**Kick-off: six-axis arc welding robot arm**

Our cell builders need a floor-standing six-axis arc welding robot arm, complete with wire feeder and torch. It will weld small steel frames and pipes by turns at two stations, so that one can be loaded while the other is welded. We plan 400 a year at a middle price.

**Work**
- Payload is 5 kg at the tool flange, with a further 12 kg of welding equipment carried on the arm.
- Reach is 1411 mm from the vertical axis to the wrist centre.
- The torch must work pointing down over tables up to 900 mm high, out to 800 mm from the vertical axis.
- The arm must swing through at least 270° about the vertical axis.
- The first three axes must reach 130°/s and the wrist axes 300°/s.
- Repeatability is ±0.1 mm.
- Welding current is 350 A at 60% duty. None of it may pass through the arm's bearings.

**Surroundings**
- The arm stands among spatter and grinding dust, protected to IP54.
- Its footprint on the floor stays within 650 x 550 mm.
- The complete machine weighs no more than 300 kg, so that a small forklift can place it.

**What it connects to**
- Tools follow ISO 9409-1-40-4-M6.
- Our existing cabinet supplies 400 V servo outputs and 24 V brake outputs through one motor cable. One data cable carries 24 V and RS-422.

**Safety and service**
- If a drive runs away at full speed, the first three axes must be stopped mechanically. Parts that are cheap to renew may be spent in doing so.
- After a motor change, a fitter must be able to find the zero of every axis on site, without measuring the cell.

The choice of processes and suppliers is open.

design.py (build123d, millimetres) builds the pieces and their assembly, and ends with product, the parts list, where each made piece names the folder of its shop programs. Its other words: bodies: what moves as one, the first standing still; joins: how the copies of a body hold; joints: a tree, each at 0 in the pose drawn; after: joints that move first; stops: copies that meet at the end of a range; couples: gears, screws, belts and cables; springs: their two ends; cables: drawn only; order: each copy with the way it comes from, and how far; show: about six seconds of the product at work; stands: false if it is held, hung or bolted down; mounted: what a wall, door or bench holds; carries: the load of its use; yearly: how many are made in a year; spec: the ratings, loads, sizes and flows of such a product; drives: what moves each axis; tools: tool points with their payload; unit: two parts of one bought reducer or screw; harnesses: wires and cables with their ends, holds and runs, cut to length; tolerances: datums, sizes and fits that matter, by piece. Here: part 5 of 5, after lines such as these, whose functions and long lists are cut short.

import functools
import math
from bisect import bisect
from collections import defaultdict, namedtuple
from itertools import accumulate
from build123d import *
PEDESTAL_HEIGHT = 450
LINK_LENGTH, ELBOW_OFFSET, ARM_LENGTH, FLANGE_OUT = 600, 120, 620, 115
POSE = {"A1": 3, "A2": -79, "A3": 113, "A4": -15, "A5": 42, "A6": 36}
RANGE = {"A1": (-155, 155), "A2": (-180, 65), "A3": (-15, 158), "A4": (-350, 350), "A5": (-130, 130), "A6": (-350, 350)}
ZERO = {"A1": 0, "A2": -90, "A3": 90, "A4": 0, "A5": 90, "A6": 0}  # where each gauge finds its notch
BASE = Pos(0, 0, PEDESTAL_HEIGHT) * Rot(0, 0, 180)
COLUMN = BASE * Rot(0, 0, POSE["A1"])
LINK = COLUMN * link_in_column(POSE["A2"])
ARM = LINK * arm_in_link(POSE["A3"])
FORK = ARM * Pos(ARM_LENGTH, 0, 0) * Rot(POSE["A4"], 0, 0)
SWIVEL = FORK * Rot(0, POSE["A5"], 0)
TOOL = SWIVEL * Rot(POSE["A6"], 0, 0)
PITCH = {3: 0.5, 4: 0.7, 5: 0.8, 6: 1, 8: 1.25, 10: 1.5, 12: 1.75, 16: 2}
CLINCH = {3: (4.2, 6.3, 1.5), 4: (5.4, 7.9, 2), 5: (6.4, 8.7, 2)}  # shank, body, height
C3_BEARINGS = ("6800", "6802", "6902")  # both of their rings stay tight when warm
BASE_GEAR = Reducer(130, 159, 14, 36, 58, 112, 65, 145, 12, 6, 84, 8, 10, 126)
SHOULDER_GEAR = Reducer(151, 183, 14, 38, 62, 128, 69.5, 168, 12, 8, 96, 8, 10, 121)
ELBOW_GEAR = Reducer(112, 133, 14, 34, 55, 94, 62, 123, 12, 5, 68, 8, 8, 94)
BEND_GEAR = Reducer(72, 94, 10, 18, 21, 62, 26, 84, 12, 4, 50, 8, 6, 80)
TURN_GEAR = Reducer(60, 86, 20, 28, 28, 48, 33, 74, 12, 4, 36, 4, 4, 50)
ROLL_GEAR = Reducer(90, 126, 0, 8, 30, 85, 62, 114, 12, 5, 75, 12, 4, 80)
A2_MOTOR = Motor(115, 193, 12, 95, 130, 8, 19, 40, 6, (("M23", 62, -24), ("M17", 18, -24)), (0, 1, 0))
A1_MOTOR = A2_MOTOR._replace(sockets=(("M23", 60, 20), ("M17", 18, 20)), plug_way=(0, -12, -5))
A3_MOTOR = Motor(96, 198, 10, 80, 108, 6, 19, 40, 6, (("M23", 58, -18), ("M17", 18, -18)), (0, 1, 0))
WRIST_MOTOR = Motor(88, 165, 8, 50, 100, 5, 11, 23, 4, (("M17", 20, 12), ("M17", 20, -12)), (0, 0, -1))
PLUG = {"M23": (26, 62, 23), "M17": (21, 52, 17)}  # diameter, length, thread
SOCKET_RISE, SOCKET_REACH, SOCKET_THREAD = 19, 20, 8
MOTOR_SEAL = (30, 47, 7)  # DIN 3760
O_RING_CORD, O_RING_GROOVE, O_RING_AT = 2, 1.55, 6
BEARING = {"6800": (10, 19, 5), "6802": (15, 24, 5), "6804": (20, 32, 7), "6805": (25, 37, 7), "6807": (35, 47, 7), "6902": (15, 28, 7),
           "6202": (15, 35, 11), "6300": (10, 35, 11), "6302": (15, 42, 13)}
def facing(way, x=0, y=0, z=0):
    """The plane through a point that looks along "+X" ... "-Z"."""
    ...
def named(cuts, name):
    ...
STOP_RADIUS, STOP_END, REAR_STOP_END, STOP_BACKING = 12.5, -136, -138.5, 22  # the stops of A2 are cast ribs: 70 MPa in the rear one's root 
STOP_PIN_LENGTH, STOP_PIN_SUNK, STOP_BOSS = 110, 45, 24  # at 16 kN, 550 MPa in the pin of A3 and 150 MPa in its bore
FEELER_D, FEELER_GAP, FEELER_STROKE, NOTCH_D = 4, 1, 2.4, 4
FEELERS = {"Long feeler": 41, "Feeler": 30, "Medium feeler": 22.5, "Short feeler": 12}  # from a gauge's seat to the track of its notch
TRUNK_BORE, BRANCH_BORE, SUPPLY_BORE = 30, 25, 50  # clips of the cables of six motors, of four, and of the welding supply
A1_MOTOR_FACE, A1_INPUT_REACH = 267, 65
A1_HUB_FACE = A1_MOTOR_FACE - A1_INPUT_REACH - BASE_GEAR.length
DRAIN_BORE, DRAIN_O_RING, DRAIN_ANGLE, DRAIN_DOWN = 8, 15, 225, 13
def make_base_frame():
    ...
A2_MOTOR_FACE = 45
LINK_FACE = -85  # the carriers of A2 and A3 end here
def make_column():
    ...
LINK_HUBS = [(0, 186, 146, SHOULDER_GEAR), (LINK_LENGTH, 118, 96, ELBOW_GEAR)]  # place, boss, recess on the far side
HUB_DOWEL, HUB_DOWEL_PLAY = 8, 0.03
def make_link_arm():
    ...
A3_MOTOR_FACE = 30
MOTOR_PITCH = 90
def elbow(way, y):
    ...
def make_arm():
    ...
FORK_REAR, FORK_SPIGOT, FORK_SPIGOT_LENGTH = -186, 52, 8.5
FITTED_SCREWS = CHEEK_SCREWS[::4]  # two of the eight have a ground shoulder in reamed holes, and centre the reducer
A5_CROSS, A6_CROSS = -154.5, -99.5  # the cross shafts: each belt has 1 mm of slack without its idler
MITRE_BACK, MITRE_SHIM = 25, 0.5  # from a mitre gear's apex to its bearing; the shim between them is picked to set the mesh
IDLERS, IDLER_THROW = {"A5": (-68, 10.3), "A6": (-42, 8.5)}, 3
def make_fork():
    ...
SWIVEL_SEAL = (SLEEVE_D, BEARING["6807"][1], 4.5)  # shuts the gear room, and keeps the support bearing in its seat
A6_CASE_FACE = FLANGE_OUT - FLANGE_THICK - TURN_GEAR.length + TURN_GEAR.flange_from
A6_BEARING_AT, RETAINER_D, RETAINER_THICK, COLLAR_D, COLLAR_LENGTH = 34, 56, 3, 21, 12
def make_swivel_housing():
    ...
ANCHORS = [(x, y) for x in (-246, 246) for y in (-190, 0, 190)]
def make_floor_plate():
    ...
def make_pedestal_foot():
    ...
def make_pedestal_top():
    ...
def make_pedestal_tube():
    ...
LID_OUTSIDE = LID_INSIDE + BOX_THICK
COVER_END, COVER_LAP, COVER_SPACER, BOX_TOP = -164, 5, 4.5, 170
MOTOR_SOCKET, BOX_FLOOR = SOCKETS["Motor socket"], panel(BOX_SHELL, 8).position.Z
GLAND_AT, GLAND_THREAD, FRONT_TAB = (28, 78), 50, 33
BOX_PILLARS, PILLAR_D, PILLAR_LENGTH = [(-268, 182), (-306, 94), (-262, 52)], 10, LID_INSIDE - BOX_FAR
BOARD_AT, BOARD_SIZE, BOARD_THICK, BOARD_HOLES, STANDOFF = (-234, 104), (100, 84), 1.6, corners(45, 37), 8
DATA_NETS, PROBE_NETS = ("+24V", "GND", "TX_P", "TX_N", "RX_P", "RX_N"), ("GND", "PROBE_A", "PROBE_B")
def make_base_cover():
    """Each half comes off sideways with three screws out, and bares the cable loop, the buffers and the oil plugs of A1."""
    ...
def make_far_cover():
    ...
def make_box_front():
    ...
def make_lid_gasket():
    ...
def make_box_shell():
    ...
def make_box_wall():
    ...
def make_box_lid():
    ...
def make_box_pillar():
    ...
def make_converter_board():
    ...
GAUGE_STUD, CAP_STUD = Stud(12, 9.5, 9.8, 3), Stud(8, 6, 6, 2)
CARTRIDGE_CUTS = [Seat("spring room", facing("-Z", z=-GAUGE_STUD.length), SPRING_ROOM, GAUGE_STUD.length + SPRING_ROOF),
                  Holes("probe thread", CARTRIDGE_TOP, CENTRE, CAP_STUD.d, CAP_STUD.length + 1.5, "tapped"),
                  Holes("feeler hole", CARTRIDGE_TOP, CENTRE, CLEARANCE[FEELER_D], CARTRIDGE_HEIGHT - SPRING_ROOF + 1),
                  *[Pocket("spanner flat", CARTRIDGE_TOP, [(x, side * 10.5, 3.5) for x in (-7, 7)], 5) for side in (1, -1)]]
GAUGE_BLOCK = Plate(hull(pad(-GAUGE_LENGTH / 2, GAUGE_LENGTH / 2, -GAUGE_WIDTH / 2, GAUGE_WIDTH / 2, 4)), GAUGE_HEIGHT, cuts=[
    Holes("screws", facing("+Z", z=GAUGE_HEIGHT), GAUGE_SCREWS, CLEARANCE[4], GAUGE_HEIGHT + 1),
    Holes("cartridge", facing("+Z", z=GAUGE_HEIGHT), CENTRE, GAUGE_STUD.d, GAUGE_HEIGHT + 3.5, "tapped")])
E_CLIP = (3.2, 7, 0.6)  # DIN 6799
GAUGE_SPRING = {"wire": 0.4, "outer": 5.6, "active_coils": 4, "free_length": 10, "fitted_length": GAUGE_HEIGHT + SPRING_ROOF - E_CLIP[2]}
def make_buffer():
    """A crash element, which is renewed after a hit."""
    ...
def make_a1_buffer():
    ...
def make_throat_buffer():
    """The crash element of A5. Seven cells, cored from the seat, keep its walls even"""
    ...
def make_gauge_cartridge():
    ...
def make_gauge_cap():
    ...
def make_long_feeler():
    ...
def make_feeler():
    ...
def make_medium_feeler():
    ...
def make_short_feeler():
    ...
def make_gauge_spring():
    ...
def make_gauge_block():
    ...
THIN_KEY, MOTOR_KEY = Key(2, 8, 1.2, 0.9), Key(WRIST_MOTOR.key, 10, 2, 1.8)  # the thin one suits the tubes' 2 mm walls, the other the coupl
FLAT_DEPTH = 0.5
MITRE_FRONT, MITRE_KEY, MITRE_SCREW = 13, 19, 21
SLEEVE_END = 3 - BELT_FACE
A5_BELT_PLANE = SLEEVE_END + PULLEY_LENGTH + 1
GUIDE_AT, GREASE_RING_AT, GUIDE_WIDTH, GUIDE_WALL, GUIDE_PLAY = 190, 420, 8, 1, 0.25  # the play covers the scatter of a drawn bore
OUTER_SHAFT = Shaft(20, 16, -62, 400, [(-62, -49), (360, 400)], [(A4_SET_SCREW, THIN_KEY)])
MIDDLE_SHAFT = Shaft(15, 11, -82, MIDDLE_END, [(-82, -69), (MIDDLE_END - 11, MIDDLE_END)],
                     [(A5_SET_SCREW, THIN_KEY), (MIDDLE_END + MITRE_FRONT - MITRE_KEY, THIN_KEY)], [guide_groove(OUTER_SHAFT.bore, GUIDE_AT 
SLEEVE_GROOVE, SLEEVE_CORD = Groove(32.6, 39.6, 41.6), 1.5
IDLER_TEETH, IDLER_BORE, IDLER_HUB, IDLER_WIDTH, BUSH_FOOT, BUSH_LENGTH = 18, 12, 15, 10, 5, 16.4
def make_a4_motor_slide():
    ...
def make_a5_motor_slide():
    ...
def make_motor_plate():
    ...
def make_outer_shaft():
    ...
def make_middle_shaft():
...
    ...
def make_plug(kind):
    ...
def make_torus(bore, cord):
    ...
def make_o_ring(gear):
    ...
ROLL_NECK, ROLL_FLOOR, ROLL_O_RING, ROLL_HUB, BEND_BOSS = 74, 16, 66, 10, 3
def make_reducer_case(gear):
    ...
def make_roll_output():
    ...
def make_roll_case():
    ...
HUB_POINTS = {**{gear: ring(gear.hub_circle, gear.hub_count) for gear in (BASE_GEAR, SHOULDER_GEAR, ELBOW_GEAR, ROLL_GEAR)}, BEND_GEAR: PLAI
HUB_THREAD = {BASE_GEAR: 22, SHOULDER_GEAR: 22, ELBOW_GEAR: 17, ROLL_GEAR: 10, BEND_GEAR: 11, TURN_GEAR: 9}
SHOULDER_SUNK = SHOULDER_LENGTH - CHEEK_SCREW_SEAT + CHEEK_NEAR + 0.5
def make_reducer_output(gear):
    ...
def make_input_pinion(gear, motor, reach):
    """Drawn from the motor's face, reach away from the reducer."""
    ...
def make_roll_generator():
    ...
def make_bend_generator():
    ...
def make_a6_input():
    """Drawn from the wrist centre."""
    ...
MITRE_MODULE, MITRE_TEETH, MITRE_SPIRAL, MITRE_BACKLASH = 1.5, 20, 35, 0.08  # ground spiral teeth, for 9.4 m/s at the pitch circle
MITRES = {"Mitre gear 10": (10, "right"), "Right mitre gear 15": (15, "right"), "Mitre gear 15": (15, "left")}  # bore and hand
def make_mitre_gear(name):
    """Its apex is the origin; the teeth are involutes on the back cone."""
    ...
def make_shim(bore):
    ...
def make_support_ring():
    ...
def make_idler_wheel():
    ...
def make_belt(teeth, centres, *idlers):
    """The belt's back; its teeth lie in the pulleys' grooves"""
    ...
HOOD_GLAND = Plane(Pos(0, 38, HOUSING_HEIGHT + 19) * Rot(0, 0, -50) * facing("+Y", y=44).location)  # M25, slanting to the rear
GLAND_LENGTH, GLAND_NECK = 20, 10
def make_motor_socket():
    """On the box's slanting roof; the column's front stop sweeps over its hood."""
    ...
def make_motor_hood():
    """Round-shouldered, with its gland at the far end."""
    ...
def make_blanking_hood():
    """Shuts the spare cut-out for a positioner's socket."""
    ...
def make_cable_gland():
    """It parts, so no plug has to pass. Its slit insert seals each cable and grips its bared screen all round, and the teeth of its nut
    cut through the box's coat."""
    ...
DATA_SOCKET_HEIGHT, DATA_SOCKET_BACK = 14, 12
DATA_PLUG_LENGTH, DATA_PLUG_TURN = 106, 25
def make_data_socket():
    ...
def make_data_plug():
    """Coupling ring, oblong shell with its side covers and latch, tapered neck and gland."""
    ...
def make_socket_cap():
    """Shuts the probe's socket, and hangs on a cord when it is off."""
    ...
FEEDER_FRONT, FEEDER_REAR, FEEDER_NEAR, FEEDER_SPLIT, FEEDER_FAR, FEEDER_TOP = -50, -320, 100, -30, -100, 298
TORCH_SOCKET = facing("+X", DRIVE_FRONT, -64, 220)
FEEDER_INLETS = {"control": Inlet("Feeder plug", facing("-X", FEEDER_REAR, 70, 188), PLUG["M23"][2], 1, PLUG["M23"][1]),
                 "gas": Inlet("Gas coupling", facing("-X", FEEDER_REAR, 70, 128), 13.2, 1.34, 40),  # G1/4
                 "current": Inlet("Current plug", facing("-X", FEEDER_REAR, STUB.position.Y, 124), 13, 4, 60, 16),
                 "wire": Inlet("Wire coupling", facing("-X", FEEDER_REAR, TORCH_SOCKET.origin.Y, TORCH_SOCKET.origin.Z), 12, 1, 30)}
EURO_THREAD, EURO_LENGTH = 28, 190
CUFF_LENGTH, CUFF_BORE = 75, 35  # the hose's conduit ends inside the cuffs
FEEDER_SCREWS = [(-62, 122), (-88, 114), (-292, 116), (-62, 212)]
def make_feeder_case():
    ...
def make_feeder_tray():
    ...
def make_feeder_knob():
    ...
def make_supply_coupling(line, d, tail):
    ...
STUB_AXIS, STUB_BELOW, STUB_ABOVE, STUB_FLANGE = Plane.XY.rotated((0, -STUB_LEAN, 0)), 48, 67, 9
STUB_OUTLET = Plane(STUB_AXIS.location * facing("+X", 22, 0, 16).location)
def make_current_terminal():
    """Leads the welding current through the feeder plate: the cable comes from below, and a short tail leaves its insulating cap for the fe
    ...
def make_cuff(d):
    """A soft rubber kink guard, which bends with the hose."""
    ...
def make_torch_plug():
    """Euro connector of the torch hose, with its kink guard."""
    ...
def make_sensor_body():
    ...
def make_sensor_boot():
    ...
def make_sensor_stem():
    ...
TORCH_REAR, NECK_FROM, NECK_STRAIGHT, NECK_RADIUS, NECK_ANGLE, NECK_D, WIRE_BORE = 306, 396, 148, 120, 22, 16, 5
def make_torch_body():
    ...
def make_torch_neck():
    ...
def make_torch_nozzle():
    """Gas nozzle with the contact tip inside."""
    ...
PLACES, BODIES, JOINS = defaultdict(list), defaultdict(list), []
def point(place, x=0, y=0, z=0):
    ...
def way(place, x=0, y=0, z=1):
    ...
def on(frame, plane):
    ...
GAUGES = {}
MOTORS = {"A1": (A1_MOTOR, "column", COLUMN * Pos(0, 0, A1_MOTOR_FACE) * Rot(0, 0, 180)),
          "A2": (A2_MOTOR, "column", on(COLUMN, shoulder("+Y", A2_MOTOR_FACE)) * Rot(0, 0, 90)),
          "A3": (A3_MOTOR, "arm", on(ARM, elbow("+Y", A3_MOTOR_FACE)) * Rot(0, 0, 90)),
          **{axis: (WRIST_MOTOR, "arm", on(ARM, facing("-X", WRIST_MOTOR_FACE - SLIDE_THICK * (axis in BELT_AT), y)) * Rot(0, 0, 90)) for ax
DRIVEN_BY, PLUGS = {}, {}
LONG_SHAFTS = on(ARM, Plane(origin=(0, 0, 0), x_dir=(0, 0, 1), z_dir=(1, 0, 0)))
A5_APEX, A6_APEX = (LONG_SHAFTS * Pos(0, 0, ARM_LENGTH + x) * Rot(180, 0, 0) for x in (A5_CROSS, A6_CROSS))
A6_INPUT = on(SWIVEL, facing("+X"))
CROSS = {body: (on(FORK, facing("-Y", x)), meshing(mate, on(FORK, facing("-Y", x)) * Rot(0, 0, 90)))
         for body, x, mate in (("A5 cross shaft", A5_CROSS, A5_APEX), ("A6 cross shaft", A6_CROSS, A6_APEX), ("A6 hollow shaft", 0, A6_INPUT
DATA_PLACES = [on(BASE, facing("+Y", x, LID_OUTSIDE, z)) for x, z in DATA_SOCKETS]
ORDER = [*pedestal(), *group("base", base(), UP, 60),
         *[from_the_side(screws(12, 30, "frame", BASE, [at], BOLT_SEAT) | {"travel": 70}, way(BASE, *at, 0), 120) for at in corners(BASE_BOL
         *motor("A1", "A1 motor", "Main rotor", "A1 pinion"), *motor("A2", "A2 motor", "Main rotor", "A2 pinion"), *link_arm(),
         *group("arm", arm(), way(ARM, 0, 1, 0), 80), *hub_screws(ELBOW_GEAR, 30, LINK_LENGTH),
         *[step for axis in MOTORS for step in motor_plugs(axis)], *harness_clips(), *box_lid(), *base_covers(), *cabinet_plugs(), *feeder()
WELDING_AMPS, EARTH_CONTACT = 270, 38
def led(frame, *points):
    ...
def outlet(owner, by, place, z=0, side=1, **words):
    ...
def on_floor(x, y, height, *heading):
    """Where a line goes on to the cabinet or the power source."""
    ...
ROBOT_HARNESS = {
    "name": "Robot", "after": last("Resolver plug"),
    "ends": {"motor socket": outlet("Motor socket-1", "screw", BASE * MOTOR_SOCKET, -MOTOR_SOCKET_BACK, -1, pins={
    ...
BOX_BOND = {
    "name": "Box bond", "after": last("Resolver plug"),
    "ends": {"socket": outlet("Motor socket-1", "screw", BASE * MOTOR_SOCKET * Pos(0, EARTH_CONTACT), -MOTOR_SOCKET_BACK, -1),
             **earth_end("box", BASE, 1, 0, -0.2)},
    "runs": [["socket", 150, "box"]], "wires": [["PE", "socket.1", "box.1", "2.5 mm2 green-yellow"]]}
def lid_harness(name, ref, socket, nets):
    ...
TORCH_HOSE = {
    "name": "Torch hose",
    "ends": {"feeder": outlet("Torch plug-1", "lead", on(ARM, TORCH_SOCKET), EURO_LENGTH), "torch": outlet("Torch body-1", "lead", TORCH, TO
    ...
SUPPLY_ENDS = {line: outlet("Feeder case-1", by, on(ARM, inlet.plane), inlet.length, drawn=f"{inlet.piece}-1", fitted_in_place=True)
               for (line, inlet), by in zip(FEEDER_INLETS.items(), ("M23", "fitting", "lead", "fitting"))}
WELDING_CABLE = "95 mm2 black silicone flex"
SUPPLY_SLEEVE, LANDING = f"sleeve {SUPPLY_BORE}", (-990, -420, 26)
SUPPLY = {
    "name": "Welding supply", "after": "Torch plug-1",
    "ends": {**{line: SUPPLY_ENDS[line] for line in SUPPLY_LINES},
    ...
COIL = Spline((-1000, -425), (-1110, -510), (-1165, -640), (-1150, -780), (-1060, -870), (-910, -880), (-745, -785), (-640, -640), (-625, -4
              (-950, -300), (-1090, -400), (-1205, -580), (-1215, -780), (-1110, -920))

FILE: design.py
SUPPLY_COIL = {
    "name": "Supply coil", "after": "Torch plug-1",
    "ends": {"floor": on_floor(-925, -388, LANDING[2], -0.9, -0.45), "source": on_floor(-990, -950, LANDING[2], -1, 0.1)},
    "runs": [{"via": ["floor", 2675, *led(BASE, *[COIL @ (k / 40) + (0, 0, LANDING[2] - PEDESTAL_HEIGHT) for k in range(41)]), "source"], "cover": SUPPLY_SLEEVE, "dressed": True}],
    "wires": [["WELD", "floor.1", "source.1", WELDING_CABLE, WELDING_AMPS]]}
CURRENT_TAIL = {
    "name": "Current tail", "after": "Torch plug-1",
    "ends": {"feeder": SUPPLY_ENDS["current"], "terminal": outlet("Current terminal-1", "lead", on(ARM * STUB, STUB_OUTLET))},
    "runs": [["feeder", 67, "terminal"]], "wires": [["WELD", "feeder.1", "terminal.1", WELDING_CABLE, WELDING_AMPS]]}
SENSOR_LEAD = {
    "name": "Sensor lead",
    "ends": {"torch": outlet("Torch cuff-1", "lead", on(TOOL, facing("-Z", TORCH_REAR - CUFF_LENGTH + 6, 0, TORCH_OFFSET - 23))),
             "sensor": outlet("Sensor body-1", "lead", on(TOOL, facing("+Z", SENSOR_AT + 10, 0, 40)))},
    "runs": [["torch", 135, "sensor"]], "cables": [{"kind": "flexible sensor cable", "d": 4, "from": "torch", "to": "sensor", "amps": 0.1}]}
DATA_CABLE = {
    "name": "Data cable",
    "ends": {"robot": outlet("Data socket-1", "M23 12", DATA_PLACES[0], DATA_SOCKET_HEIGHT + DATA_PLUG_LENGTH, drawn="Data plug-1"), "cabinet": on_floor(-700, 420, 6, 1, -0.3)},
    "runs": [["robot", 860, *led(BASE, (-262, 275, 85), (-290, 265, -60), (-440, 290, -300)), "cabinet"]],
    "cables": [{"kind": "screened data cable", "d": 9, "from": "robot", "to": "cabinet", "amps": 0.5}]}
MOTOR_CABLE = {
    "name": "Motor cable",
    "ends": {"robot": outlet("Motor hood-1", "lead", on(BASE * MOTOR_SOCKET, HOOD_GLAND)), "cabinet": on_floor(-680, 460, 10, 0.6, -0.8)},
    "runs": [["robot", 1230, *led(BASE, (-315, -125, 225), (-365, -175, 40), (-440, -75, -160), (-550, 150, -330)), "cabinet"]],
    "cables": [{"kind": "flexible screened motor cable", "d": 20, "from": "robot", "to": "cabinet", "amps": 5}]}
CAP_CORD = {"d": 1.5, "finish": "zinc steel", "through": [["frame", point(DATA_PLACES[1], 0, 9, DATA_SOCKET_HEIGHT + 15), [0, 0, -1]],
                                                         ["frame", point(BASE, BOX_PILLARS[2][0], LID_OUTSIDE + 3, BOX_PILLARS[2][1] + 4), way(BASE, 0, -0.5, -1)]]}
HARNESSES = [ROBOT_HARNESS, BOX_BOND, lid_harness("Data", "J7", 0, DATA_NETS), lid_harness("Probe", "J8", 1, PROBE_NETS), DATA_CABLE, MOTOR_CABLE,
             SUPPLY, SUPPLY_COIL, CURRENT_TAIL, TORCH_HOSE, SENSOR_LEAD]


def copies(piece, shape):
    return [place * shape for place in PLACES[piece]]


if __name__ == "__main__":
    assembly = Compound(children=[
        *copies("Floor plate", make_floor_plate()),  # Floor plate
        *copies("Anchor stud", make_pin(16, -52, 0)),  # Anchor stud
        *copies("Washer", make_ring(17, 30, 3)),  # Washer
        *copies("Nut", make_nut(16, 24, 14.8)),  # Nut
        *copies("Pedestal foot", make_pedestal_foot()),  # Pedestal foot
        *copies("Pedestal tube", make_pedestal_tube()),  # Pedestal tube
        *copies("Pedestal top", make_pedestal_top()),  # Pedestal top
        *copies("Pull dowel", make_pull_dowel()),  # Pull dowel
        *copies("Dowel 10x30", make_pin(10, 0, 30)),  # Dowel 10x30
        *copies("Base frame", make_base_frame()),  # Base frame
        *copies("Buffer", make_buffer()),  # Buffer
        *copies("A1 buffer", make_a1_buffer()),  # A1 buffer
        *copies("Clip 30", make_clip(TRUNK_BORE)),  # Clip 30
        *copies("Clip 50", make_clip(SUPPLY_BORE)),  # Clip 50
        *copies("Drain O-ring", make_torus(DRAIN_O_RING, O_RING_CORD)),  # Drain O-ring
        *copies("Earth lock washer", make_ring(5.3, 10, 1)),  # Earth lock washer
        *copies("Base cover", make_base_cover()),  # Base cover
        *copies("Far cover", make_far_cover()),  # Far cover
        *copies("Cover spacer", make_ring(6.4, 12, COVER_SPACER)),  # Cover spacer
        *copies("Cover washer", make_ring(6.6, 22, 2)),  # Cover washer
        *copies("Column", make_column()),  # Column
        *copies("Filler plug", make_filler_plug()),  # Filler plug
        *copies("Motor seal", make_lip_seal(*MOTOR_SEAL)),  # Motor seal
        *copies("A1 reducer case", make_reducer_case(BASE_GEAR)),  # A1 reducer case
        *copies("A1 reducer output", make_reducer_output(BASE_GEAR)),  # A1 reducer output
        *copies("A1 reducer O-ring", make_o_ring(BASE_GEAR)),  # A1 reducer O-ring
        *copies("A2 reducer case", make_reducer_case(SHOULDER_GEAR)),  # A2 reducer case
        *copies("A2 reducer output", make_reducer_output(SHOULDER_GEAR)),  # A2 reducer output
        *copies("A2 reducer O-ring", make_o_ring(SHOULDER_GEAR)),  # A2 reducer O-ring
        *copies("Stop pin", make_pin(2 * STOP_RADIUS + 0.02, 0, STOP_PIN_LENGTH)),  # Stop pin
        *copies("Gauge block", make_gauge_block()),  # Gauge block
        *copies("Gauge cartridge", make_gauge_cartridge()),  # Gauge cartridge
        *copies("Gauge cap", make_gauge_cap()),  # Gauge cap
        *copies("Gauge spring", make_gauge_spring()),  # Gauge spring
        *copies("Long feeler", make_long_feeler()),  # Long feeler
        *copies("Feeler", make_feeler()),  # Feeler
        *copies("Medium feeler", make_medium_feeler()),  # Medium feeler
        *copies("Short feeler", make_short_feeler()),  # Short feeler
        *copies("E-clip", make_e_clip()),  # E-clip
        *copies("Clip 25", make_clip(BRANCH_BORE)),  # Clip 25
        *copies("Box wall", make_box_wall()),  # Box wall
        *copies("Box shell", make_box_shell()),  # Box shell
        *copies("Box front", make_box_front()),  # Box front
        *copies("Clinch nut M5", make_clinch_nut(5)),  # Clinch nut M5
        *copies("Cable gland", make_cable_gland()),  # Cable gland
        *copies("Gland nut", make_nut(GLAND_THREAD, 60, 6)),  # Gland nut
        *copies("Blanking hood", make_blanking_hood()),  # Blanking hood
        *copies("Motor hood", make_motor_hood()),  # Motor hood
        *copies("Clinch nut M4", make_clinch_nut(4)),  # Clinch nut M4
        *copies("Standoff", make_ring(3, 4.2, STANDOFF)),  # Standoff
        *copies("Converter board", make_converter_board()),  # Converter board
        *copies("Box pillar", make_box_pillar()),  # Box pillar
        *copies("Motor socket", make_motor_socket()),  # Motor socket
        *copies("A1 motor", make_motor(A1_MOTOR)),  # A1 motor
        *copies("Main rotor", make_rotor(A2_MOTOR)),  # Main rotor
        *copies("A1 pinion", make_input_pinion(BASE_GEAR, A1_MOTOR, A1_INPUT_REACH)),  # A1 pinion
        *copies("Seal washer", make_ring(*SEAL_WASHER)),  # Seal washer
        *copies("A2 motor", make_motor(A2_MOTOR)),  # A2 motor
        *copies("A2 pinion", make_input_pinion(SHOULDER_GEAR, A2_MOTOR, A2_MOTOR_FACE - LINK_FACE - SHOULDER_GEAR.length)),  # A2 pinion
        *copies("Link arm", make_link_arm()),  # Link arm
        *copies("Diamond pin", make_diamond_pin()),  # Diamond pin
        *copies("Arm", make_arm()),  # Arm
        *copies("A3 reducer case", make_reducer_case(ELBOW_GEAR)),  # A3 reducer case
        *copies("A3 reducer output", make_reducer_output(ELBOW_GEAR)),  # A3 reducer output
        *copies("A3 reducer O-ring", make_o_ring(ELBOW_GEAR)),  # A3 reducer O-ring
        *copies("Fork", make_fork()),  # Fork
        *copies("Inner shaft", make_inner_shaft()),  # Inner shaft
        *copies("Bearing 6300 inner", make_bearing_ring("6300", False)),  # Bearing 6300 inner
        *copies("Bearing 6300 outer", make_bearing_ring("6300", True)),  # Bearing 6300 outer
        *copies("Mitre gear 10", make_mitre_gear("Mitre gear 10")),  # Mitre gear 10
        *copies("Shim 10", make_shim(10)),  # Shim 10
        *copies("Middle shaft", make_middle_shaft()),  # Middle shaft
        *copies("Guide ring 11", make_guide_ring(MIDDLE_SHAFT.bore)),  # Guide ring 11
        *copies("Guide ring 16", make_guide_ring(OUTER_SHAFT.bore)),  # Guide ring 16
        *copies("Key 2x8", make_key(THIN_KEY)),  # Key 2x8
        *copies("Key 4x10", make_key(MOTOR_KEY)),  # Key 4x10
        *copies("Bearing 6302 inner", make_bearing_ring("6302", False)),  # Bearing 6302 inner
        *copies("Bearing 6302 outer", make_bearing_ring("6302", True)),  # Bearing 6302 outer
        *copies("Mitre gear 15", make_mitre_gear("Mitre gear 15")),  # Mitre gear 15
        *copies("Right mitre gear 15", make_mitre_gear("Right mitre gear 15")),  # Right mitre gear 15
        *copies("Shim 15", make_shim(15)),  # Shim 15
        *copies("Gear spacer", make_ring(15.1, 19, A6_BEARING_AT - MITRE_BACK)),  # Gear spacer
        *copies("Support ring", make_support_ring()),  # Support ring
        *copies("Roll housing", make_roll_housing()),  # Roll housing
        *copies("Roll ring", make_roll_ring()),  # Roll ring
        *copies("Roll sleeve", make_roll_sleeve()),  # Roll sleeve
        *copies("Roll seal", make_lip_seal(*ROLL_SEAL)),  # Roll seal
        *copies("A4 reducer case", make_roll_case()),  # A4 reducer case
        *copies("A4 reducer output", make_roll_output()),  # A4 reducer output
        *copies("A4 reducer O-ring", make_torus(ROLL_O_RING, O_RING_CORD)),  # A4 reducer O-ring
        *copies("Outer shaft", make_outer_shaft()),  # Outer shaft
        *copies("A4 wave generator", make_roll_generator()),  # A4 wave generator
        *copies("Throat buffer", make_throat_buffer()),  # Throat buffer
        *copies("A6 wave generator", make_a6_input()),  # A6 wave generator
        *copies("Bearing retainer", make_bearing_retainer()),  # Bearing retainer
        *copies("Notch collar", make_notch_collar()),  # Notch collar
        *copies("Bearing 6202 inner", make_bearing_ring("6202", False)),  # Bearing 6202 inner
        *copies("Bearing 6202 outer", make_bearing_ring("6202", True)),  # Bearing 6202 outer
        *copies("A6 reducer case", make_reducer_case(TURN_GEAR)),  # A6 reducer case
        *copies("A6 reducer output", make_reducer_output(TURN_GEAR)),  # A6 reducer output
        *copies("A6 reducer O-ring", make_o_ring(TURN_GEAR)),  # A6 reducer O-ring
        *copies("Swivel housing", make_swivel_housing()),  # Swivel housing
        *copies("Seal ring", make_seal_ring()),  # Seal ring
        *copies("Flange seal", make_lip_seal(*FLANGE_SEAL)),  # Flange seal
        *copies("Tool flange", make_tool_flange()),  # Tool flange
        *copies("A5 wave generator", make_bend_generator()),  # A5 wave generator
        *copies("A5 reducer case", make_reducer_case(BEND_GEAR)),  # A5 reducer case
        *copies("A5 reducer output", make_reducer_output(BEND_GEAR)),  # A5 reducer output
        *copies("A5 reducer O-ring", make_o_ring(BEND_GEAR)),  # A5 reducer O-ring
        *copies("Bearing 6807 inner", make_bearing_ring("6807", False)),  # Bearing 6807 inner
        *copies("Bearing 6807 outer", make_bearing_ring("6807", True)),  # Bearing 6807 outer
        *copies("Swivel seal", make_lip_seal(*SWIVEL_SEAL)),  # Swivel seal
        *copies("Bearing sleeve", make_bearing_sleeve()),  # Bearing sleeve
        *copies("Cross shaft", make_cross_shaft()),  # Cross shaft
        *copies("Short cross shaft", make_short_cross_shaft()),  # Short cross shaft
        *copies("Pulley flange", make_pulley_flange()),  # Pulley flange
        *copies("Sleeve O-ring", make_torus(SLEEVE_GROOVE.d, SLEEVE_CORD)),  # Sleeve O-ring
        *copies("Bearing 6902 inner", make_bearing_ring("6902", False)),  # Bearing 6902 inner
        *copies("Bearing 6902 outer", make_bearing_ring("6902", True)),  # Bearing 6902 outer
        *copies("Fitted screw", make_fitted_screw()),  # Fitted screw
        *copies("Bearing 6802 inner", make_bearing_ring("6802", False)),  # Bearing 6802 inner
        *copies("Bearing 6802 outer", make_bearing_ring("6802", True)),  # Bearing 6802 outer
        *copies("Hollow shaft", make_hollow_shaft()),  # Hollow shaft
        *copies("Bend shaft", make_bend_shaft()),  # Bend shaft
        *copies("Hub pulley", make_hub_pulley()),  # Hub pulley
        *copies("Bearing 6800 inner", make_bearing_ring("6800", False)),  # Bearing 6800 inner
        *copies("Bearing 6800 outer", make_bearing_ring("6800", True)),  # Bearing 6800 outer
        *copies("Cross pulley", make_cross_pulley()),  # Cross pulley
        *copies("Idler bush", make_idler_bush()),  # Idler bush
        *copies("Idler hub", make_ring(IDLER_BORE, IDLER_HUB, IDLER_WIDTH)),  # Idler hub
        *copies("Idler wheel", make_idler_wheel()),  # Idler wheel
        *copies("Belt 300", make_belt(20, -A6_CROSS, IDLERS["A6"])),  # Belt 300
        *copies("Spacer", make_spacer()),  # Spacer
        *copies("Bend pulley", make_bend_pulley()),  # Bend pulley
        *copies("Idler spacer", make_ring(4.3, 9, A5_BELT_PLANE - SLEEVE_END)),  # Idler spacer
        *copies("Belt 410", make_belt(20, -A5_CROSS, IDLERS["A5"])),  # Belt 410
        *copies("Cover gasket", make_cover_gasket()),  # Cover gasket
        *copies("Belt cover", make_belt_cover()),  # Belt cover
        *copies("Bearing 6804 inner", make_bearing_ring("6804", False)),  # Bearing 6804 inner
        *copies("Bearing 6804 outer", make_bearing_ring("6804", True)),  # Bearing 6804 outer
        *copies("A4 pulley", make_a4_pulley()),  # A4 pulley
        *copies("A5 pulley", make_a5_pulley()),  # A5 pulley
        *copies("Coupling", make_coupling()),  # Coupling
        *copies("Belt 320", make_belt(28, MOTOR_PITCH)),  # Belt 320

        *copies("Motor plate", make_motor_plate()),  # Motor plate
        *copies("A4 motor slide", make_a4_motor_slide()),  # A4 motor slide
        *copies("A5 motor slide", make_a5_motor_slide()),  # A5 motor slide
        *copies("Bearing 6805 inner", make_bearing_ring("6805", False)),  # Bearing 6805 inner
        *copies("Bearing 6805 outer", make_bearing_ring("6805", True)),  # Bearing 6805 outer
        *copies("Window plug", make_window_plug()),  # Window plug
        *copies("Wrist motor", make_motor(WRIST_MOTOR)),  # Wrist motor
        *copies("Wrist rotor", make_rotor(WRIST_MOTOR)),  # Wrist rotor
        *copies("A4 motor pulley", make_a4_motor_pulley()),  # A4 motor pulley
        *copies("A5 motor pulley", make_a5_motor_pulley()),  # A5 motor pulley
        *copies("A3 motor", make_motor(A3_MOTOR)),  # A3 motor
        *copies("A3 rotor", make_rotor(A3_MOTOR)),  # A3 rotor
        *copies("A3 pinion", make_input_pinion(ELBOW_GEAR, A3_MOTOR, A3_MOTOR_FACE - LINK_FACE - ELBOW_GEAR.length)),  # A3 pinion
        *copies("Motor plug M23", make_plug("M23")),  # Motor plug M23
        *copies("Motor plug M17", make_plug("M17")),  # Motor plug M17
        *copies("Resolver plug", make_plug("M17")),  # Resolver plug
        *copies("Box lid", make_box_lid()),  # Box lid
        *copies("Lid gasket", make_lid_gasket()),  # Lid gasket
        *copies("Clinch nut M3", make_clinch_nut(3)),  # Clinch nut M3
        *copies("Data socket", make_data_socket()),  # Data socket
        *copies("Data plug", make_data_plug()),  # Data plug
        *copies("Socket cap", make_socket_cap()),  # Socket cap
        *copies("Feeder plate", make_feeder_plate()),  # Feeder plate
        *copies("Guard", make_guard()),  # Guard
        *copies("Grommet", make_grommet()),  # Grommet
        *copies("Current terminal", make_current_terminal()),  # Current terminal
        *copies("Sleeve stay", make_sleeve_stay()),  # Sleeve stay
        *copies("Lock nut", make_lock_nut()),  # Lock nut
        *copies("Insulating bush", make_insulating_bush()),  # Insulating bush
        *copies("Feeder case", make_feeder_case()),  # Feeder case
        *copies("Feeder tray", make_feeder_tray()),  # Feeder tray
        *copies("Feeder rail", make_feeder_rail()),  # Feeder rail
        *copies("Feeder knob", make_feeder_knob()),  # Feeder knob
        *copies("Feeder plug", make_plug("M23")),  # Feeder plug
        *copies("Gas coupling", make_supply_coupling("gas", 19, 12)),  # Gas coupling
        *copies("Current plug", make_supply_coupling("current", 32, 22)),  # Current plug
        *copies("Wire coupling", make_supply_coupling("wire", 19, 13)),  # Wire coupling
        *copies("Torch plug", make_torch_plug()),  # Torch plug
        *copies("Plug cuff", make_cuff(44)),  # Plug cuff
        *copies("Torch cuff", make_cuff(46)),  # Torch cuff
        *copies("Dowel 6x12", make_pin(6, 0, 12)),  # Dowel 6x12
        *copies("Adapter", make_adapter()),  # Adapter
        *copies("Sensor body", make_sensor_body()),  # Sensor body
        *copies("Sensor boot", make_sensor_boot()),  # Sensor boot
        *copies("Sensor stem", make_sensor_stem()),  # Sensor stem
        *copies("Torch bracket", make_torch_bracket()),  # Torch bracket
        *copies("Torch clamp", make_torch_clamp()),  # Torch clamp
        *copies("Torch body", make_torch_body()),  # Torch body
        *copies("Torch neck", make_torch_neck()),  # Torch neck
        *copies("Torch nozzle", make_torch_nozzle()),  # Torch nozzle
        *copies("Washer M5", make_ring(*WASHERS[5])),  # Washer M5
        *copies("Washer M6", make_ring(*WASHERS[6])),  # Washer M6
        *copies("Washer M8", make_ring(*WASHERS[8])),  # Washer M8
        *copies("Washer M10", make_ring(*WASHERS[10])),  # Washer M10
        *copies("Button screw M4x8", make_button_screw(4, 8)),  # Button screw M4x8
        *copies("Button screw M4x16", make_button_screw(4, 16)),  # Button screw M4x16
        *copies("Button screw M4x25", make_button_screw(4, 25)),  # Button screw M4x25
        *copies("Button screw M4x40", make_button_screw(4, 40)),  # Button screw M4x40
        *copies("Button screw M5x8", make_button_screw(5, 8)),  # Button screw M5x8
        *copies("Button screw M5x20", make_button_screw(5, 20)),  # Button screw M5x20
        *copies("Button screw M6x12", make_button_screw(6, 12)),  # Button screw M6x12
        *copies("Button screw M6x16", make_button_screw(6, 16)),  # Button screw M6x16
        *copies("Button screw M6x20", make_button_screw(6, 20)),  # Button screw M6x20
        *copies("Button screw M6x30", make_button_screw(6, 30)),  # Button screw M6x30
        *copies("Earth screw M5x8", make_cap_screw(5, 8)),  # Earth screw M5x8
        *copies("Earth screw M5x12", make_cap_screw(5, 12)),  # Earth screw M5x12
        *copies("Earth screw M8x12", make_cap_screw(8, 12)),  # Earth screw M8x12
        *copies("Plug M8x8", make_set_screw(8, 8)),  # Plug M8x8
        *copies("Plug M10x10", make_set_screw(10, 10)),  # Plug M10x10
        *copies("Screw M3x8", make_cap_screw(3, 8)),  # Screw M3x8
        *copies("Screw M4x8", make_cap_screw(4, 8)),  # Screw M4x8
        *copies("Screw M4x10", make_cap_screw(4, 10)),  # Screw M4x10
        *copies("Screw M4x16", make_cap_screw(4, 16)),  # Screw M4x16
        *copies("Screw M4x20", make_cap_screw(4, 20)),  # Screw M4x20
        *copies("Screw M4x25", make_cap_screw(4, 25)),  # Screw M4x25
        *copies("Screw M4x40", make_cap_screw(4, 40)),  # Screw M4x40
        *copies("Screw M5x12", make_cap_screw(5, 12)),  # Screw M5x12
        *copies("Screw M5x16", make_cap_screw(5, 16)),  # Screw M5x16
        *copies("Screw M5x20", make_cap_screw(5, 20)),  # Screw M5x20
        *copies("Screw M5x30", make_cap_screw(5, 30)),  # Screw M5x30
        *copies("Screw M6x12", make_cap_screw(6, 12)),  # Screw M6x12
        *copies("Screw M6x16", make_cap_screw(6, 16)),  # Screw M6x16
        *copies("Screw M6x20", make_cap_screw(6, 20)),  # Screw M6x20
        *copies("Screw M6x25", make_cap_screw(6, 25)),  # Screw M6x25
        *copies("Screw M6x30", make_cap_screw(6, 30)),  # Screw M6x30
        *copies("Screw M6x35", make_cap_screw(6, 35)),  # Screw M6x35
        *copies("Screw M6x40", make_cap_screw(6, 40)),  # Screw M6x40
        *copies("Screw M8x16", make_cap_screw(8, 16)),  # Screw M8x16
        *copies("Screw M8x25", make_cap_screw(8, 25)),  # Screw M8x25
        *copies("Screw M8x30", make_cap_screw(8, 30)),  # Screw M8x30
        *copies("Screw M8x40", make_cap_screw(8, 40)),  # Screw M8x40
        *copies("Screw M10x35", make_cap_screw(10, 35)),  # Screw M10x35
        *copies("Screw M10x45", make_cap_screw(10, 45)),  # Screw M10x45
        *copies("Screw M12x30", make_cap_screw(12, 30)),  # Screw M12x30
        *copies("Screw M16x40", make_cap_screw(16, 40)),  # Screw M16x40
        *copies("Set screw M4x5", make_set_screw(4, 5)),  # Set screw M4x5
    ])

# ---------------------------------------------------------------- product
ORANGE, BLACK, MOTOR_BLACK, BLUE = "#e0702f paint", "#17171a paint", "#2b2c31 paint", "#2483c8 paint"
# The foundry solution treats and ages the aluminium castings to T6
CAST, ALUMINIUM, STEEL, SHEET, SHAFT_STEEL = "aluminium A356", "aluminium 6061-T6", "mild steel S235", "steel DC01", "alloy steel 42CrMo4"
MADE = [(STEEL, "#4b4b50 paint", ["Floor plate"]), (STEEL, BLACK, ["Pedestal foot", "Pedestal tube", "Pedestal top"]), ("ductile iron", ORANGE, ["Base frame"]),
        (SHEET, BLACK, ["Base cover", "Far cover", "Box shell", "Box wall", "Box front", "Box lid"]), ("FR4", "green plastic", ["Converter board"]),
        (CAST, ORANGE, ["Column", "Link arm", "Arm", "Fork", "Swivel housing", "Belt cover"]), (ALUMINIUM, ORANGE, ["Roll housing", "Roll ring", "Seal ring"]),
        (SHAFT_STEEL, "steel", ["Outer shaft", "Middle shaft", "Inner shaft", "Hollow shaft", "Cross shaft", "Short cross shaft", "Bend shaft"]),
        ("steel C45", "blackened steel", ["Bearing sleeve", "Coupling", "Spacer", "Tool flange", "Idler bush", "Notch collar", "Roll sleeve"]),
        ("stainless steel 303", "stainless steel", list(FEELERS)), ("stainless steel 304", "stainless steel", ["Gauge spring", "Pulley flange"]),
        ("aluminium 7075-T6", "aluminium", ["A4 motor pulley", "A5 motor pulley", "A4 pulley", "A5 pulley", "Cross pulley", "Bend pulley", "Hub pulley"]),
        ("free-cutting steel 11SMnPb30", "zinc steel", ["Gauge block", "Gauge cartridge", "Gauge cap"]),
        ("TPU", "#ecebe4 plastic", ["Buffer", "A1 buffer"]), ("TPU", "black rubber", ["Throat buffer"]), ("rubber NBR", "black rubber", ["Cover gasket", "Lid gasket"]),
        (ALUMINIUM, "aluminium", ["Box pillar", "Bearing retainer", "Torch bracket", "Torch clamp"]), ("phenolic laminate", "black plastic", ["Adapter"]),
        (ALUMINIUM, MOTOR_BLACK, ["Motor plate", "A4 motor slide", "A5 motor slide"]), (STEEL, "#74747a paint", ["Sleeve stay"]),
        (STEEL, "zinc steel", ["Feeder plate"]), ("acetal (POM)", "black plastic", ["Feeder rail"]), ("PC", "#74747a plastic", ["Guard"])]


def thread(d, plane, depth, male=False, pitch=None):
    return {"male": male, "d": d, "pitch": pitch or PITCH[d], "from": point(plane.location), "to": point(plane.location, z=depth)}


def unit(name, finish, grams, material="steel", threads=()):
    return {"bought": name, "finish": finish, "material": material, "grams": grams, "threads": list(threads)}


def motor_pieces(name, grams, rotor, stators, shaft_threads=()):
    sockets = lambda size: [thread(PLUG[kind][2], plane, SOCKET_THREAD, True, 1) for (kind, _, _), plane in zip(size.sockets, motor_sockets(size))]
    return {rotor: unit(name, "steel", 0.25 * grams, threads=shaft_threads), **{piece: unit(name, MOTOR_BLACK, 0.75 * grams, threads=sockets(size)) for piece, size in stators.items()}}


def reducer_pieces(axis, name, gear, input_piece, grams, finish="steel", input_threads=()):
    tapped = [thread(gear.hub_screw, facing("+Z", x, y, gear.length), -HUB_THREAD[gear]) for x, y in HUB_POINTS[gear] if gear in HUB_THREAD]
    tapped += [thread(5, facing("+Z", x, y, gear.length - SHOULDER_SUNK), -SHOULDER_THREAD - 0.5) for x, y in FITTED_SCREWS if gear == BEND_GEAR]
    in_case, in_output = (tapped, ()) if gear == ROLL_GEAR else ((), tapped)
    return {f"{axis} reducer case": unit(name, finish, grams[0], threads=in_case), f"{axis} reducer output": unit(name, finish, grams[1], threads=in_output),
            f"{axis} {input_piece}": unit(name, "steel", grams[2], threads=input_threads)}


FEEDER, SENSOR, MIG_TORCH = "four-roll wire feeder 42 V with encoder and gas valve", "torch collision sensor 24 V", "robot MIG torch 350 A, 22 degree neck"
MOTOR_FITTINGS = "with 24 V brake, normally closed thermal protector and resolver of ratio 0.5"
STANDARDS = {"Screw": "ISO4762", "Button screw": "ISO7380", "Set screw": "ISO4026", "Plug": "ISO4026", "Earth screw": "ISO4762"}
SHAFT_END = [thread(6, Plane.XY.offset(-A2_MOTOR.shaft_length), CENTRE_THREAD)]
BEARING_GRAMS = {"6800": 5, "6802": 7, "6807": 30, "6902": 17, "6300": 53, "6302": 82}
PIECES = {
    **{name: {"folder": name.lower().replace(" ", "_"), "material": material, "finish": finish} for material, finish, names in MADE for name in names},
    **{name: {"bought": f"{STANDARDS[kind]} {size}", "finish": "blackened steel" if kind == "Screw" else "zinc steel"}
       for name in PLACES for kind, _, size in [name.rpartition(" ")] if kind in STANDARDS},
    **{f"Bearing {number} {which}": unit(f"ball bearing {number}-2RS" + " C3" * (number in C3_BEARINGS), "steel", BEARING_GRAMS[number] * share)
       if number in BEARING_GRAMS else {"bought": f"BEARING {number}"} for number in BEARING for which, share in (("inner", 0.22), ("outer", 0.78))},
    **{name: {"bought": standard, "finish": "blackened steel"} for name, standard in (("Anchor stud", "ROD M16x52"), ("Washer", "ISO7089 M16"), ("Nut", "ISO4032 M16"))},
    **{f"Washer M{d}": {"bought": f"ISO7089 M{d}"} for d in WASHERS}, **{f"Dowel {size}": {"bought": f"ISO2338 {size}"} for size in ("10x30", "6x12")},
    **{f"Key {key.side}x{key.length}": unit(f"parallel key DIN 6885 A {key.side}x{key.side}x{key.length}", "steel", grams) for key, grams in ((THIN_KEY, 0.25), (MOTOR_KEY, 1.2))},
    **{f"Guide ring {d}": unit(f"slit guide ring, PTFE with bronze, {d - 2 * GUIDE_WALL} x {d - GUIDE_PLAY} x {GUIDE_WIDTH}", "#6b5a3c plastic", 1, "PTFE") | {"flexible": True}
       for d in (MIDDLE_SHAFT.bore, OUTER_SHAFT.bore)},
    "Diamond pin": unit("hardened diamond locating pin 8x16", "steel", 5),
    "Pull dowel": unit("dowel pin with internal thread ISO 8735 20x36", "steel", 78),
    "Filler plug": unit("collar screw plug M10 with hexagon socket and captive seal", "zinc steel", 14, threads=[thread(10, Plane.XY, -10, True)]),
    "Stop pin": unit("hardened dowel pin ISO 8734 25x110", "blackened steel", 420),
    "Fitted screw": unit("shoulder screw ISO 7379 6x10, f9", "blackened steel", 6, threads=[thread(5, Plane.XY.offset(-SHOULDER_LENGTH), -SHOULDER_THREAD, True)]),
    "Window plug": unit("blanking plug for a 40 mm hole", ORANGE, 8, "rubber NBR"), "Roll seal": unit("shaft seal 95x105x5", "black rubber", 15, "rubber FKM"),
    "Insulating bush": unit("flanged insulating bush for M6", "black plastic", 0.7, "PA6-GF30"),
    "E-clip": {"bought": f"DIN6799 {E_CLIP[0]}"}, "Sleeve O-ring": unit("O-ring 32x1.5", "black rubber", 0.3, "rubber FKM"), "Lock nut": {"bought": "ISO7040 M6"}, "Standoff": {"bought": f"STANDOFF M3x{STANDOFF}"},
    **motor_pieces(f"AC servo motor 400 V 2.1 kW 6.5 N m {MOTOR_FITTINGS}", 7600, "Main rotor", {"A1 motor": A1_MOTOR, "A2 motor": A2_MOTOR}, SHAFT_END),
    **motor_pieces(f"AC servo motor 400 V 1.1 kW 3 N m {MOTOR_FITTINGS}", 5400, "A3 rotor", {"A3 motor": A3_MOTOR}, SHAFT_END),
    **motor_pieces(f"AC servo motor 400 V 0.5 kW 1 N m {MOTOR_FITTINGS}", 3200, "Wrist rotor", {"Wrist motor": WRIST_MOTOR}),
    **reducer_pieces("A1", "cycloidal reducer size 42, 126:1, with main bearings and output seal", BASE_GEAR, "pinion", (2500, 3800, 260)),
    **reducer_pieces("A2", "cycloidal reducer size 60, 121:1, with main bearings and output seal", SHOULDER_GEAR, "pinion", (3500, 5400, 250)),
    **reducer_pieces("A3", "cycloidal reducer size 25, 94:1, with main bearings and output seal", ELBOW_GEAR, "pinion", (1500, 2300, 230)),
    **reducer_pieces("A4", "hollow strain wave reducer size 25, 80:1, sealed hat-type unit with crossed roller bearing and two input bearings", ROLL_GEAR, "wave generator",
                     (650, 1000, 250), ORANGE, [thread(4, facing("+X", OUTER_SHAFT.d / 2 + 5, 0, ROLL_GEAR.length + ROLL_HUB / 2), -5 - FLAT_DEPTH)]),
    **reducer_pieces("A5", "flat strain wave reducer size 20, 80:1, sealed unit with crossed roller bearing and two input bearings", BEND_GEAR, "wave generator", (280, 380, 100), ORANGE),
    **reducer_pieces("A6", "strain wave reducer size 17, 50:1, with crossed roller bearing", TURN_GEAR, "wave generator", (270, 270, 200), ORANGE),
    **{piece: unit(f"hardened and ground spiral mitre gear m1.5 z20, {MITRE_SPIRAL} degrees {hand} hand, bore {bore}", "steel", 30,
                   threads=[thread(4, facing("+X", 12, 0, MITRE_SCREW), bore / 2 - 12)]) for piece, (bore, hand) in MITRES.items()},
    **{f"Shim {bore}": unit(f"shim ring {bore} x {bore + 3}, from a set of 0.3 to 0.7 mm", "steel", 0.3) for bore in (10, 15)},
    "Gear spacer": unit("ground spacer ring 15 x 19 x 9", "steel", 7),
    "Support ring": unit("support ring DIN 988 S 30x42x2.5", "steel", 13), "Seal washer": unit("bonded seal for M6, steel with an FKM lip", "zinc steel", 0.3),
    **{f"Belt {length}": unit(f"toothed belt HTD {length}-5M-9", "black rubber", round(length / 27), "rubber CR") for length in (300, 320, 410)},
    **{f"Clip {bore}": unit(f"cushioned cable clip DIN 3016, {bore} mm", "zinc steel", bore) for bore in (TRUNK_BORE, BRANCH_BORE, SUPPLY_BORE)},
    **{piece: unit(f"{kind} cable plug with screen clamp and a {holes}-hole seal, {poles} poles", "nickel", 3 * PLUG[kind][0], "brass", [thread(PLUG[kind][2], Plane.XY, SOCKET_THREAD + 1, pitch=1)])
       for piece, kind, holes, poles in (("Motor plug M23", "M23", 2, 6), ("Motor plug M17", "M17", 2, 6), ("Resolver plug", "M17", 1, 8))},
    "Motor seal": unit("shaft seal DIN 3760 30x47x7", "black rubber", 14, "rubber FKM"), "Flange seal": unit("shaft seal 50x60x5", "black rubber", 8, "rubber FKM"),
    **{f"{axis} reducer O-ring": unit(f"O-ring {ROLL_O_RING if gear == ROLL_GEAR else gear.body - 3}x{O_RING_CORD}", "black rubber", 2, "rubber FKM")
       for axis, gear in zip(RANGE, (BASE_GEAR, SHOULDER_GEAR, ELBOW_GEAR, ROLL_GEAR, BEND_GEAR, TURN_GEAR))},
    "Drain O-ring": unit(f"O-ring {DRAIN_O_RING}x{O_RING_CORD}", "black rubber", 0.3, "rubber FKM"),
    **{f"Idler {part}": unit("toothed idler pulley HTD 5M z18 with ball bearings, bore 12", "aluminium", grams) for part, grams in (("hub", 4), ("wheel", 14))},
    **{f"Clinch nut M{d}": {"bought": f"CLINCH M{d}"} for d in CLINCH},
    "Earth lock washer": unit("serrated lock washer DIN 6798 M5", "zinc steel", 0.4), "Cover washer": unit("wide washer DIN 440 M6", "zinc steel", 5),
    "Cover spacer": unit("spacer sleeve 6.4 x 12", "zinc steel", 3), "Idler spacer": unit("spacer sleeve 4.3 x 9 x 15", "zinc steel", 6),
    "Grommet": unit(f"cable grommet {GROMMET_BORE} x {GROMMET_HOLE}", "black rubber", 8, "rubber EPDM"),
    "Current terminal": unit("insulated feed-through terminal for welding cable 70-95, 500 A", "black plastic", 220, "brass",
                             [thread(5, facing("+Z", *at), STUB_FLANGE) for at in STUB_SCREWS]),
    "Swivel seal": unit("rubber-covered shaft seal 35x47x4.5", "black rubber", 7, "rubber FKM"),
    **{piece: unit("heavy-duty connector size 16B, 40 poles and earth, 500 V 10 A, IP65, with gasket and locking levers", "#a9b0ae paint", grams, "aluminium")
       for piece, grams in (("Motor socket", 200), ("Motor hood", 260))},
    "Blanking hood": unit("blanking hood size 3A with gasket, IP65", "#c4c6c8 paint", 60, "aluminium"),
    "Cable gland": unit("split EMC cable gland M50, nickel-plated brass, with a conductive 19-hole insert, IP54", "nickel", 260, "brass", [thread(GLAND_THREAD, Plane.XY, -GLAND_NECK, True, 1.5)]),
    "Gland nut": unit("split EMC lock nut M50x1.5 with cutting teeth, nickel-plated brass", "nickel", 55, "brass", [thread(GLAND_THREAD, Plane.XY, 6, pitch=1.5)]),
    "Data socket": unit("M23 flange socket, 12 poles, with gasket, IP67", "nickel", 45, "brass", [thread(23, facing("+Z", z=DATA_SOCKET_HEIGHT), SOCKET_THREAD, True, 1)]),
    **{piece: unit(name, "nickel", grams, "brass", [thread(23, Plane.XY, SOCKET_THREAD + 1, pitch=1)])
       for piece, name, grams in (("Data plug", "M23 plug of the data cable", 160), ("Socket cap", "M23 screw cap", 30))},
    "Feeder case": unit(FEEDER, BLUE, 5300, threads=[thread(EURO_THREAD, TORCH_SOCKET, SOCKET_THREAD, True, 1.5), *[thread(5, facing("+Y", x, FEEDER_NEAR, z), -10) for x, z in FEEDER_SCREWS],
                                                     *[thread(inlet.thread, inlet.plane, inlet.grip, True, inlet.pitch) for inlet in FEEDER_INLETS.values()]]),
    "Feeder tray": unit(FEEDER, MOTOR_BLACK, 500), "Feeder knob": unit("control knob 36 mm for a 6 mm shaft", "black plastic", 10, "ABS"),
    **{inlet.piece: unit(*sold_as, [thread(inlet.thread, Plane.XY, inlet.grip + 1, pitch=inlet.pitch)]) for inlet, sold_as in zip(FEEDER_INLETS.values(), (
        ("M23 control plug", "black plastic", 50, "PA6"), ("gas hose coupling G1/4", "nickel", 35, "brass"),
        ("welding cable connector 70-95, 500 A, twist lock", "black plastic", 130, "brass"), ("quick coupling of the wire conduit", "brass", 30, "brass")))},
    "Torch plug": unit("central connector of the torch hose", "black plastic", 300, "PA6", [thread(EURO_THREAD, Plane.XY, SOCKET_THREAD + 1, pitch=1.5)]),
    "Sensor body": unit(SENSOR, "aluminium", 520, "aluminium"), "Sensor boot": unit(SENSOR, "black plastic", 50, "PA6"),
    "Sensor stem": unit(SENSOR, "chrome", 180, threads=[thread(6, facing("+Z", x, y, SENSOR_LENGTH), -12) for x, y in STEM_SCREWS]),
    "Plug cuff": unit("central connector of the torch hose", "black rubber", 45, "rubber EPDM"), "Torch cuff": unit(MIG_TORCH, "#dcdee0 rubber", 55, "rubber EPDM"),
    "Torch body": unit(MIG_TORCH, "aluminium", 480, "brass"), "Torch neck": unit(MIG_TORCH, "brass", 260, "brass"), "Torch nozzle": unit(MIG_TORCH, "copper", 130, "copper")}
for name, stud in (("Gauge cap", CAP_STUD), ("Gauge cartridge", GAUGE_STUD)):
    PIECES[name]["threads"] = [thread(stud.d, Plane.XY.offset(-stud.relief), stud.relief - stud.length, True)]
for name, holes in (("Gauge cartridge", named(CARTRIDGE_CUTS, "probe thread")), ("Gauge block", named(GAUGE_BLOCK.cuts, "cartridge"))):
    PIECES[name].setdefault("threads", []).append(thread(holes.d, holes.plane, -holes.depth))
NOTCHED = {"A1": "Base frame-1", "A2": "Link arm-1", "A3": "Link arm-1", "A4": "Roll sleeve-1", "A5": "Swivel housing-1", "A6": "Notch collar-1"}


def hinge(name, parent, child, place):
    limits = {"range": [limit - POSE[name] for limit in RANGE[name]]} if name in RANGE else {}
    return {"name": name, "type": "hinge", "on": parent, "moves": child, "at": point(place), "axis": way(place), **limits}


def geared(follows, drive, ratio, *between):
    return {"follows": follows, "drive": drive, "ratio": ratio, "between": list(between)}


def belted(follows, drive, belt_copy, *between):
    return {"follows": follows, "drive": drive, "between": list(between), "belt": belt_copy}


# The holes of the diamond pins are reamed in the set-up that bores the carriers' pilots.
PIN_HOLES = [{"at": [gear.hub_circle / 2, LINK_FACE - HUB_DOWEL / 2, z], "size": "H7", "position": 0.06} for z, _, _, gear in LINK_HUBS]
# Each is the lesser of the reducer's rating and of motor torque x ratio x efficiency (0.8 cycloidal, 0.7 in the wrist).
RATINGS = {"A1": (412, 1029, 154), "A2": (600, 1500, 154), "A3": (225, 612, 228), "A4": (56, 137, 343), "A5": (34, 74, 384), "A6": (16, 34, 721)}  # N m, N m, degrees a second

product = {
    "name": "Six-axis arc welding robot",
    "yearly": 400,
    "pieces": PIECES,
    "bodies": dict(BODIES),
    "joins": JOINS,

    "joints": [
        hinge("A1", "frame", "column", COLUMN * Pos(0, 0, A1_HUB_FACE + 20)), hinge("A2", "column", "link arm", on(LINK, facing("+Y", y=LINK_FACE + 20))),
        hinge("A3", "link arm", "arm", on(ARM, elbow("+Y", LINK_FACE + 20))), hinge("A4", "arm", "fork", on(FORK, facing("+X", FORK_REAR - 25))),
        hinge("A5", "fork", "swivel", on(FORK, facing("+Y"))), hinge("A6", "swivel", "flange", on(SWIVEL, facing("+X", A6_CASE_FACE))),
        *[hinge(f"{axis} rotor", body, f"{axis} rotor", place) for axis, (_, body, place) in MOTORS.items() if axis != "A6"],
        hinge("A4 shaft", "arm", "A4 shaft", LONG_SHAFTS),
        *[hinge(body, "fork", body, apex * Pos(0, 0, MITRE_BACK)) for body, apex in (("A5 shaft", A5_APEX), ("A6 rotor", A6_APEX))],
        *[hinge(body, "swivel" if body == "A6 hollow shaft" else "fork", body, place * Pos(0, 0, MITRE_BACK)) for body, (place, _) in CROSS.items()],
        hinge("A5 input", "swivel", "A5 input", on(FORK, facing("+Y"))), hinge("A6 input", "swivel", "A6 input", A6_INPUT * Pos(0, 0, A6_BEARING_AT)),
        *[hinge(body, "fork", body, place * Pos(0, 0, IDLER_WIDTH / 2)) for body, place in zip(("A6 idler", "A5 idler"), PLACES["Idler wheel"])],
        *[{"name": f"{axis} feeler", "type": "slide", "on": body, "moves": f"{axis} feeler", "at": point(place), "axis": way(place, z=-1), "range": [0, FEELER_STROKE],
           "after": {axis: ZERO[axis] - POSE[axis]}} for axis, (body, place, *_) in GAUGES.items()]],
    "stops": [{"joint": f"{axis} feeler", "at": at, "between": pair} for axis, (*_, lifted, feeler) in GAUGES.items() for at, pair in ((0, lifted), (FEELER_STROKE, [feeler, NOTCHED[axis]]))],
    "springs": [{"copy": spring, "from": [body, point(place)], "to": [f"{axis} feeler", point(place, z=GAUGE_SPRING["fitted_length"])]} for axis, (body, place, spring, *_) in GAUGES.items()],
    "couples": [
        geared("A1 rotor", "A1", -BASE_GEAR.ratio, "A1 pinion-1", "A1 reducer output-1") | {"unit": True},
        geared("A2 rotor", "A2", SHOULDER_GEAR.ratio, "A2 pinion-1", "A2 reducer output-1") | {"unit": True},
        geared("A3 rotor", "A3", -ELBOW_GEAR.ratio, "A3 pinion-1", "A3 reducer output-1") | {"unit": True},
        geared("A4 shaft", "A4", -ROLL_GEAR.ratio, "A4 wave generator-1", "A4 reducer output-1") | {"unit": True},
        belted("A4 rotor", "A4 shaft", "Belt 320-1", "A4 motor pulley-1", "A4 pulley-1"),
        geared("A5 input", "A5", BEND_GEAR.ratio, "A5 wave generator-1", "A5 reducer output-1") | {"unit": True},
        belted("A5 cross shaft", "A5 input", "Belt 410-1", "Cross pulley-2", "Bend pulley-1"),
        belted("A5 idler", "A5 cross shaft", "Belt 410-1", "Idler wheel-2", "Cross pulley-2"),
        geared("A5 shaft", "A5 cross shaft", -1, "Right mitre gear 15-1", "Mitre gear 15-1"),
        belted("A5 rotor", "A5 shaft", "Belt 320-2", "A5 motor pulley-1", "A5 pulley-1"),
        geared("A6 input", "A6", -TURN_GEAR.ratio, "A6 wave generator-1", "A6 reducer output-1") | {"unit": True},
        geared("A6 hollow shaft", "A6 input", -1, "Mitre gear 15-3", "Right mitre gear 15-2"),
        belted("A6 cross shaft", "A6 hollow shaft", "Belt 300-1", "Cross pulley-1", "Hub pulley-1"),
        belted("A6 idler", "A6 cross shaft", "Belt 300-1", "Idler wheel-1", "Cross pulley-1"),
        geared("A6 rotor", "A6 cross shaft", -1, "Mitre gear 10-1", "Mitre gear 15-2")],
    # The motor of A6 turns with A5 as well as with A4
    "drives": [{"joint": axis, "by": DRIVEN_BY[axis], "rated": rated, "peak": peak, "speed": speed, "brake": True, **({"with": "A4"} if axis in ("A5", "A6") else {})}
               for axis, (rated, peak, speed) in RATINGS.items()],
    "tools": [{"on": "Tool flange-1", "at": point(TOOL, FLANGE_OUT), "payload_kg": 5}],
    "carries": [{"on": ["Tool flange-1"], "newtons": 50}, {"on": ["Feeder plate-1"], "newtons": 120}],
    "order": ORDER,
    "tolerances": {"Link arm": {"features": PIN_HOLES}, "together": [["Pedestal foot", "Floor plate"]]},  # the holes of the pull dowels are reamed through both
    "harnesses": HARNESSES,
    "cables": [CAP_CORD],
    "show": [{"move": dict(zip(RANGE, angles)), "seconds": seconds, "steady": welding} for angles, seconds, welding in (
        ((7.7, 1.3, -1.6, -2.2, 2, 8.9), 0.4, True), ((15.1, 4, -4.9, -3.8, 4.6, 16.9), 0.4, True),
        ((17.8, -6.3, 7.2, -4.9, 3.6, 20.6), 0.4, True), ((21.3, -16.9, 17.7, -5.4, 4.7, 24.3), 0.4, True),
        ((21.3, -21.5, 6.5, -1.8, 19.7, 18.1), 0.3, False), ((-122.1, 11.7, -39, 17.4, 50.8, 61.4), 1.5, False), ((-122.1, 12.4, -26.2, 17.4, 37.4, 60.9), 0.3, False),
        ((-118.3, 10.1, -23.2, 12.9, 36.6, 36), 0.3, True), ((-115.3, 5.2, -16.7, 8.7, 33.3, 10.4), 0.3, True), ((-113.9, -1.4, -8.7, 5.4, 28.1, -16.7), 0.3, True),
        ((-115, -8.1, -1.3, 4.3, 22.3, -46.8), 0.3, True), ((-118.8, -13.1, 3.7, 6.6, 17, -81.2), 0.3, True),
        ((-118.8, -14.8, -8.4, 7.5, 30.7, -83.3), 0.3, False), ((-60, -15, -10, 70, 10, -40), 0.7, False), ((0, 0, 0, 0, 0, 0), 0.7, False))],
    "stands": False, "mounted": ["Floor plate-1", *[f"Anchor stud-{k + 1}" for k in range(len(ANCHORS))]],
    "spec": {"grams": 239000, "ip": 54, "mates": [["Tool flange-1", f"PCD {TOOL_CIRCLE}"]]},
}
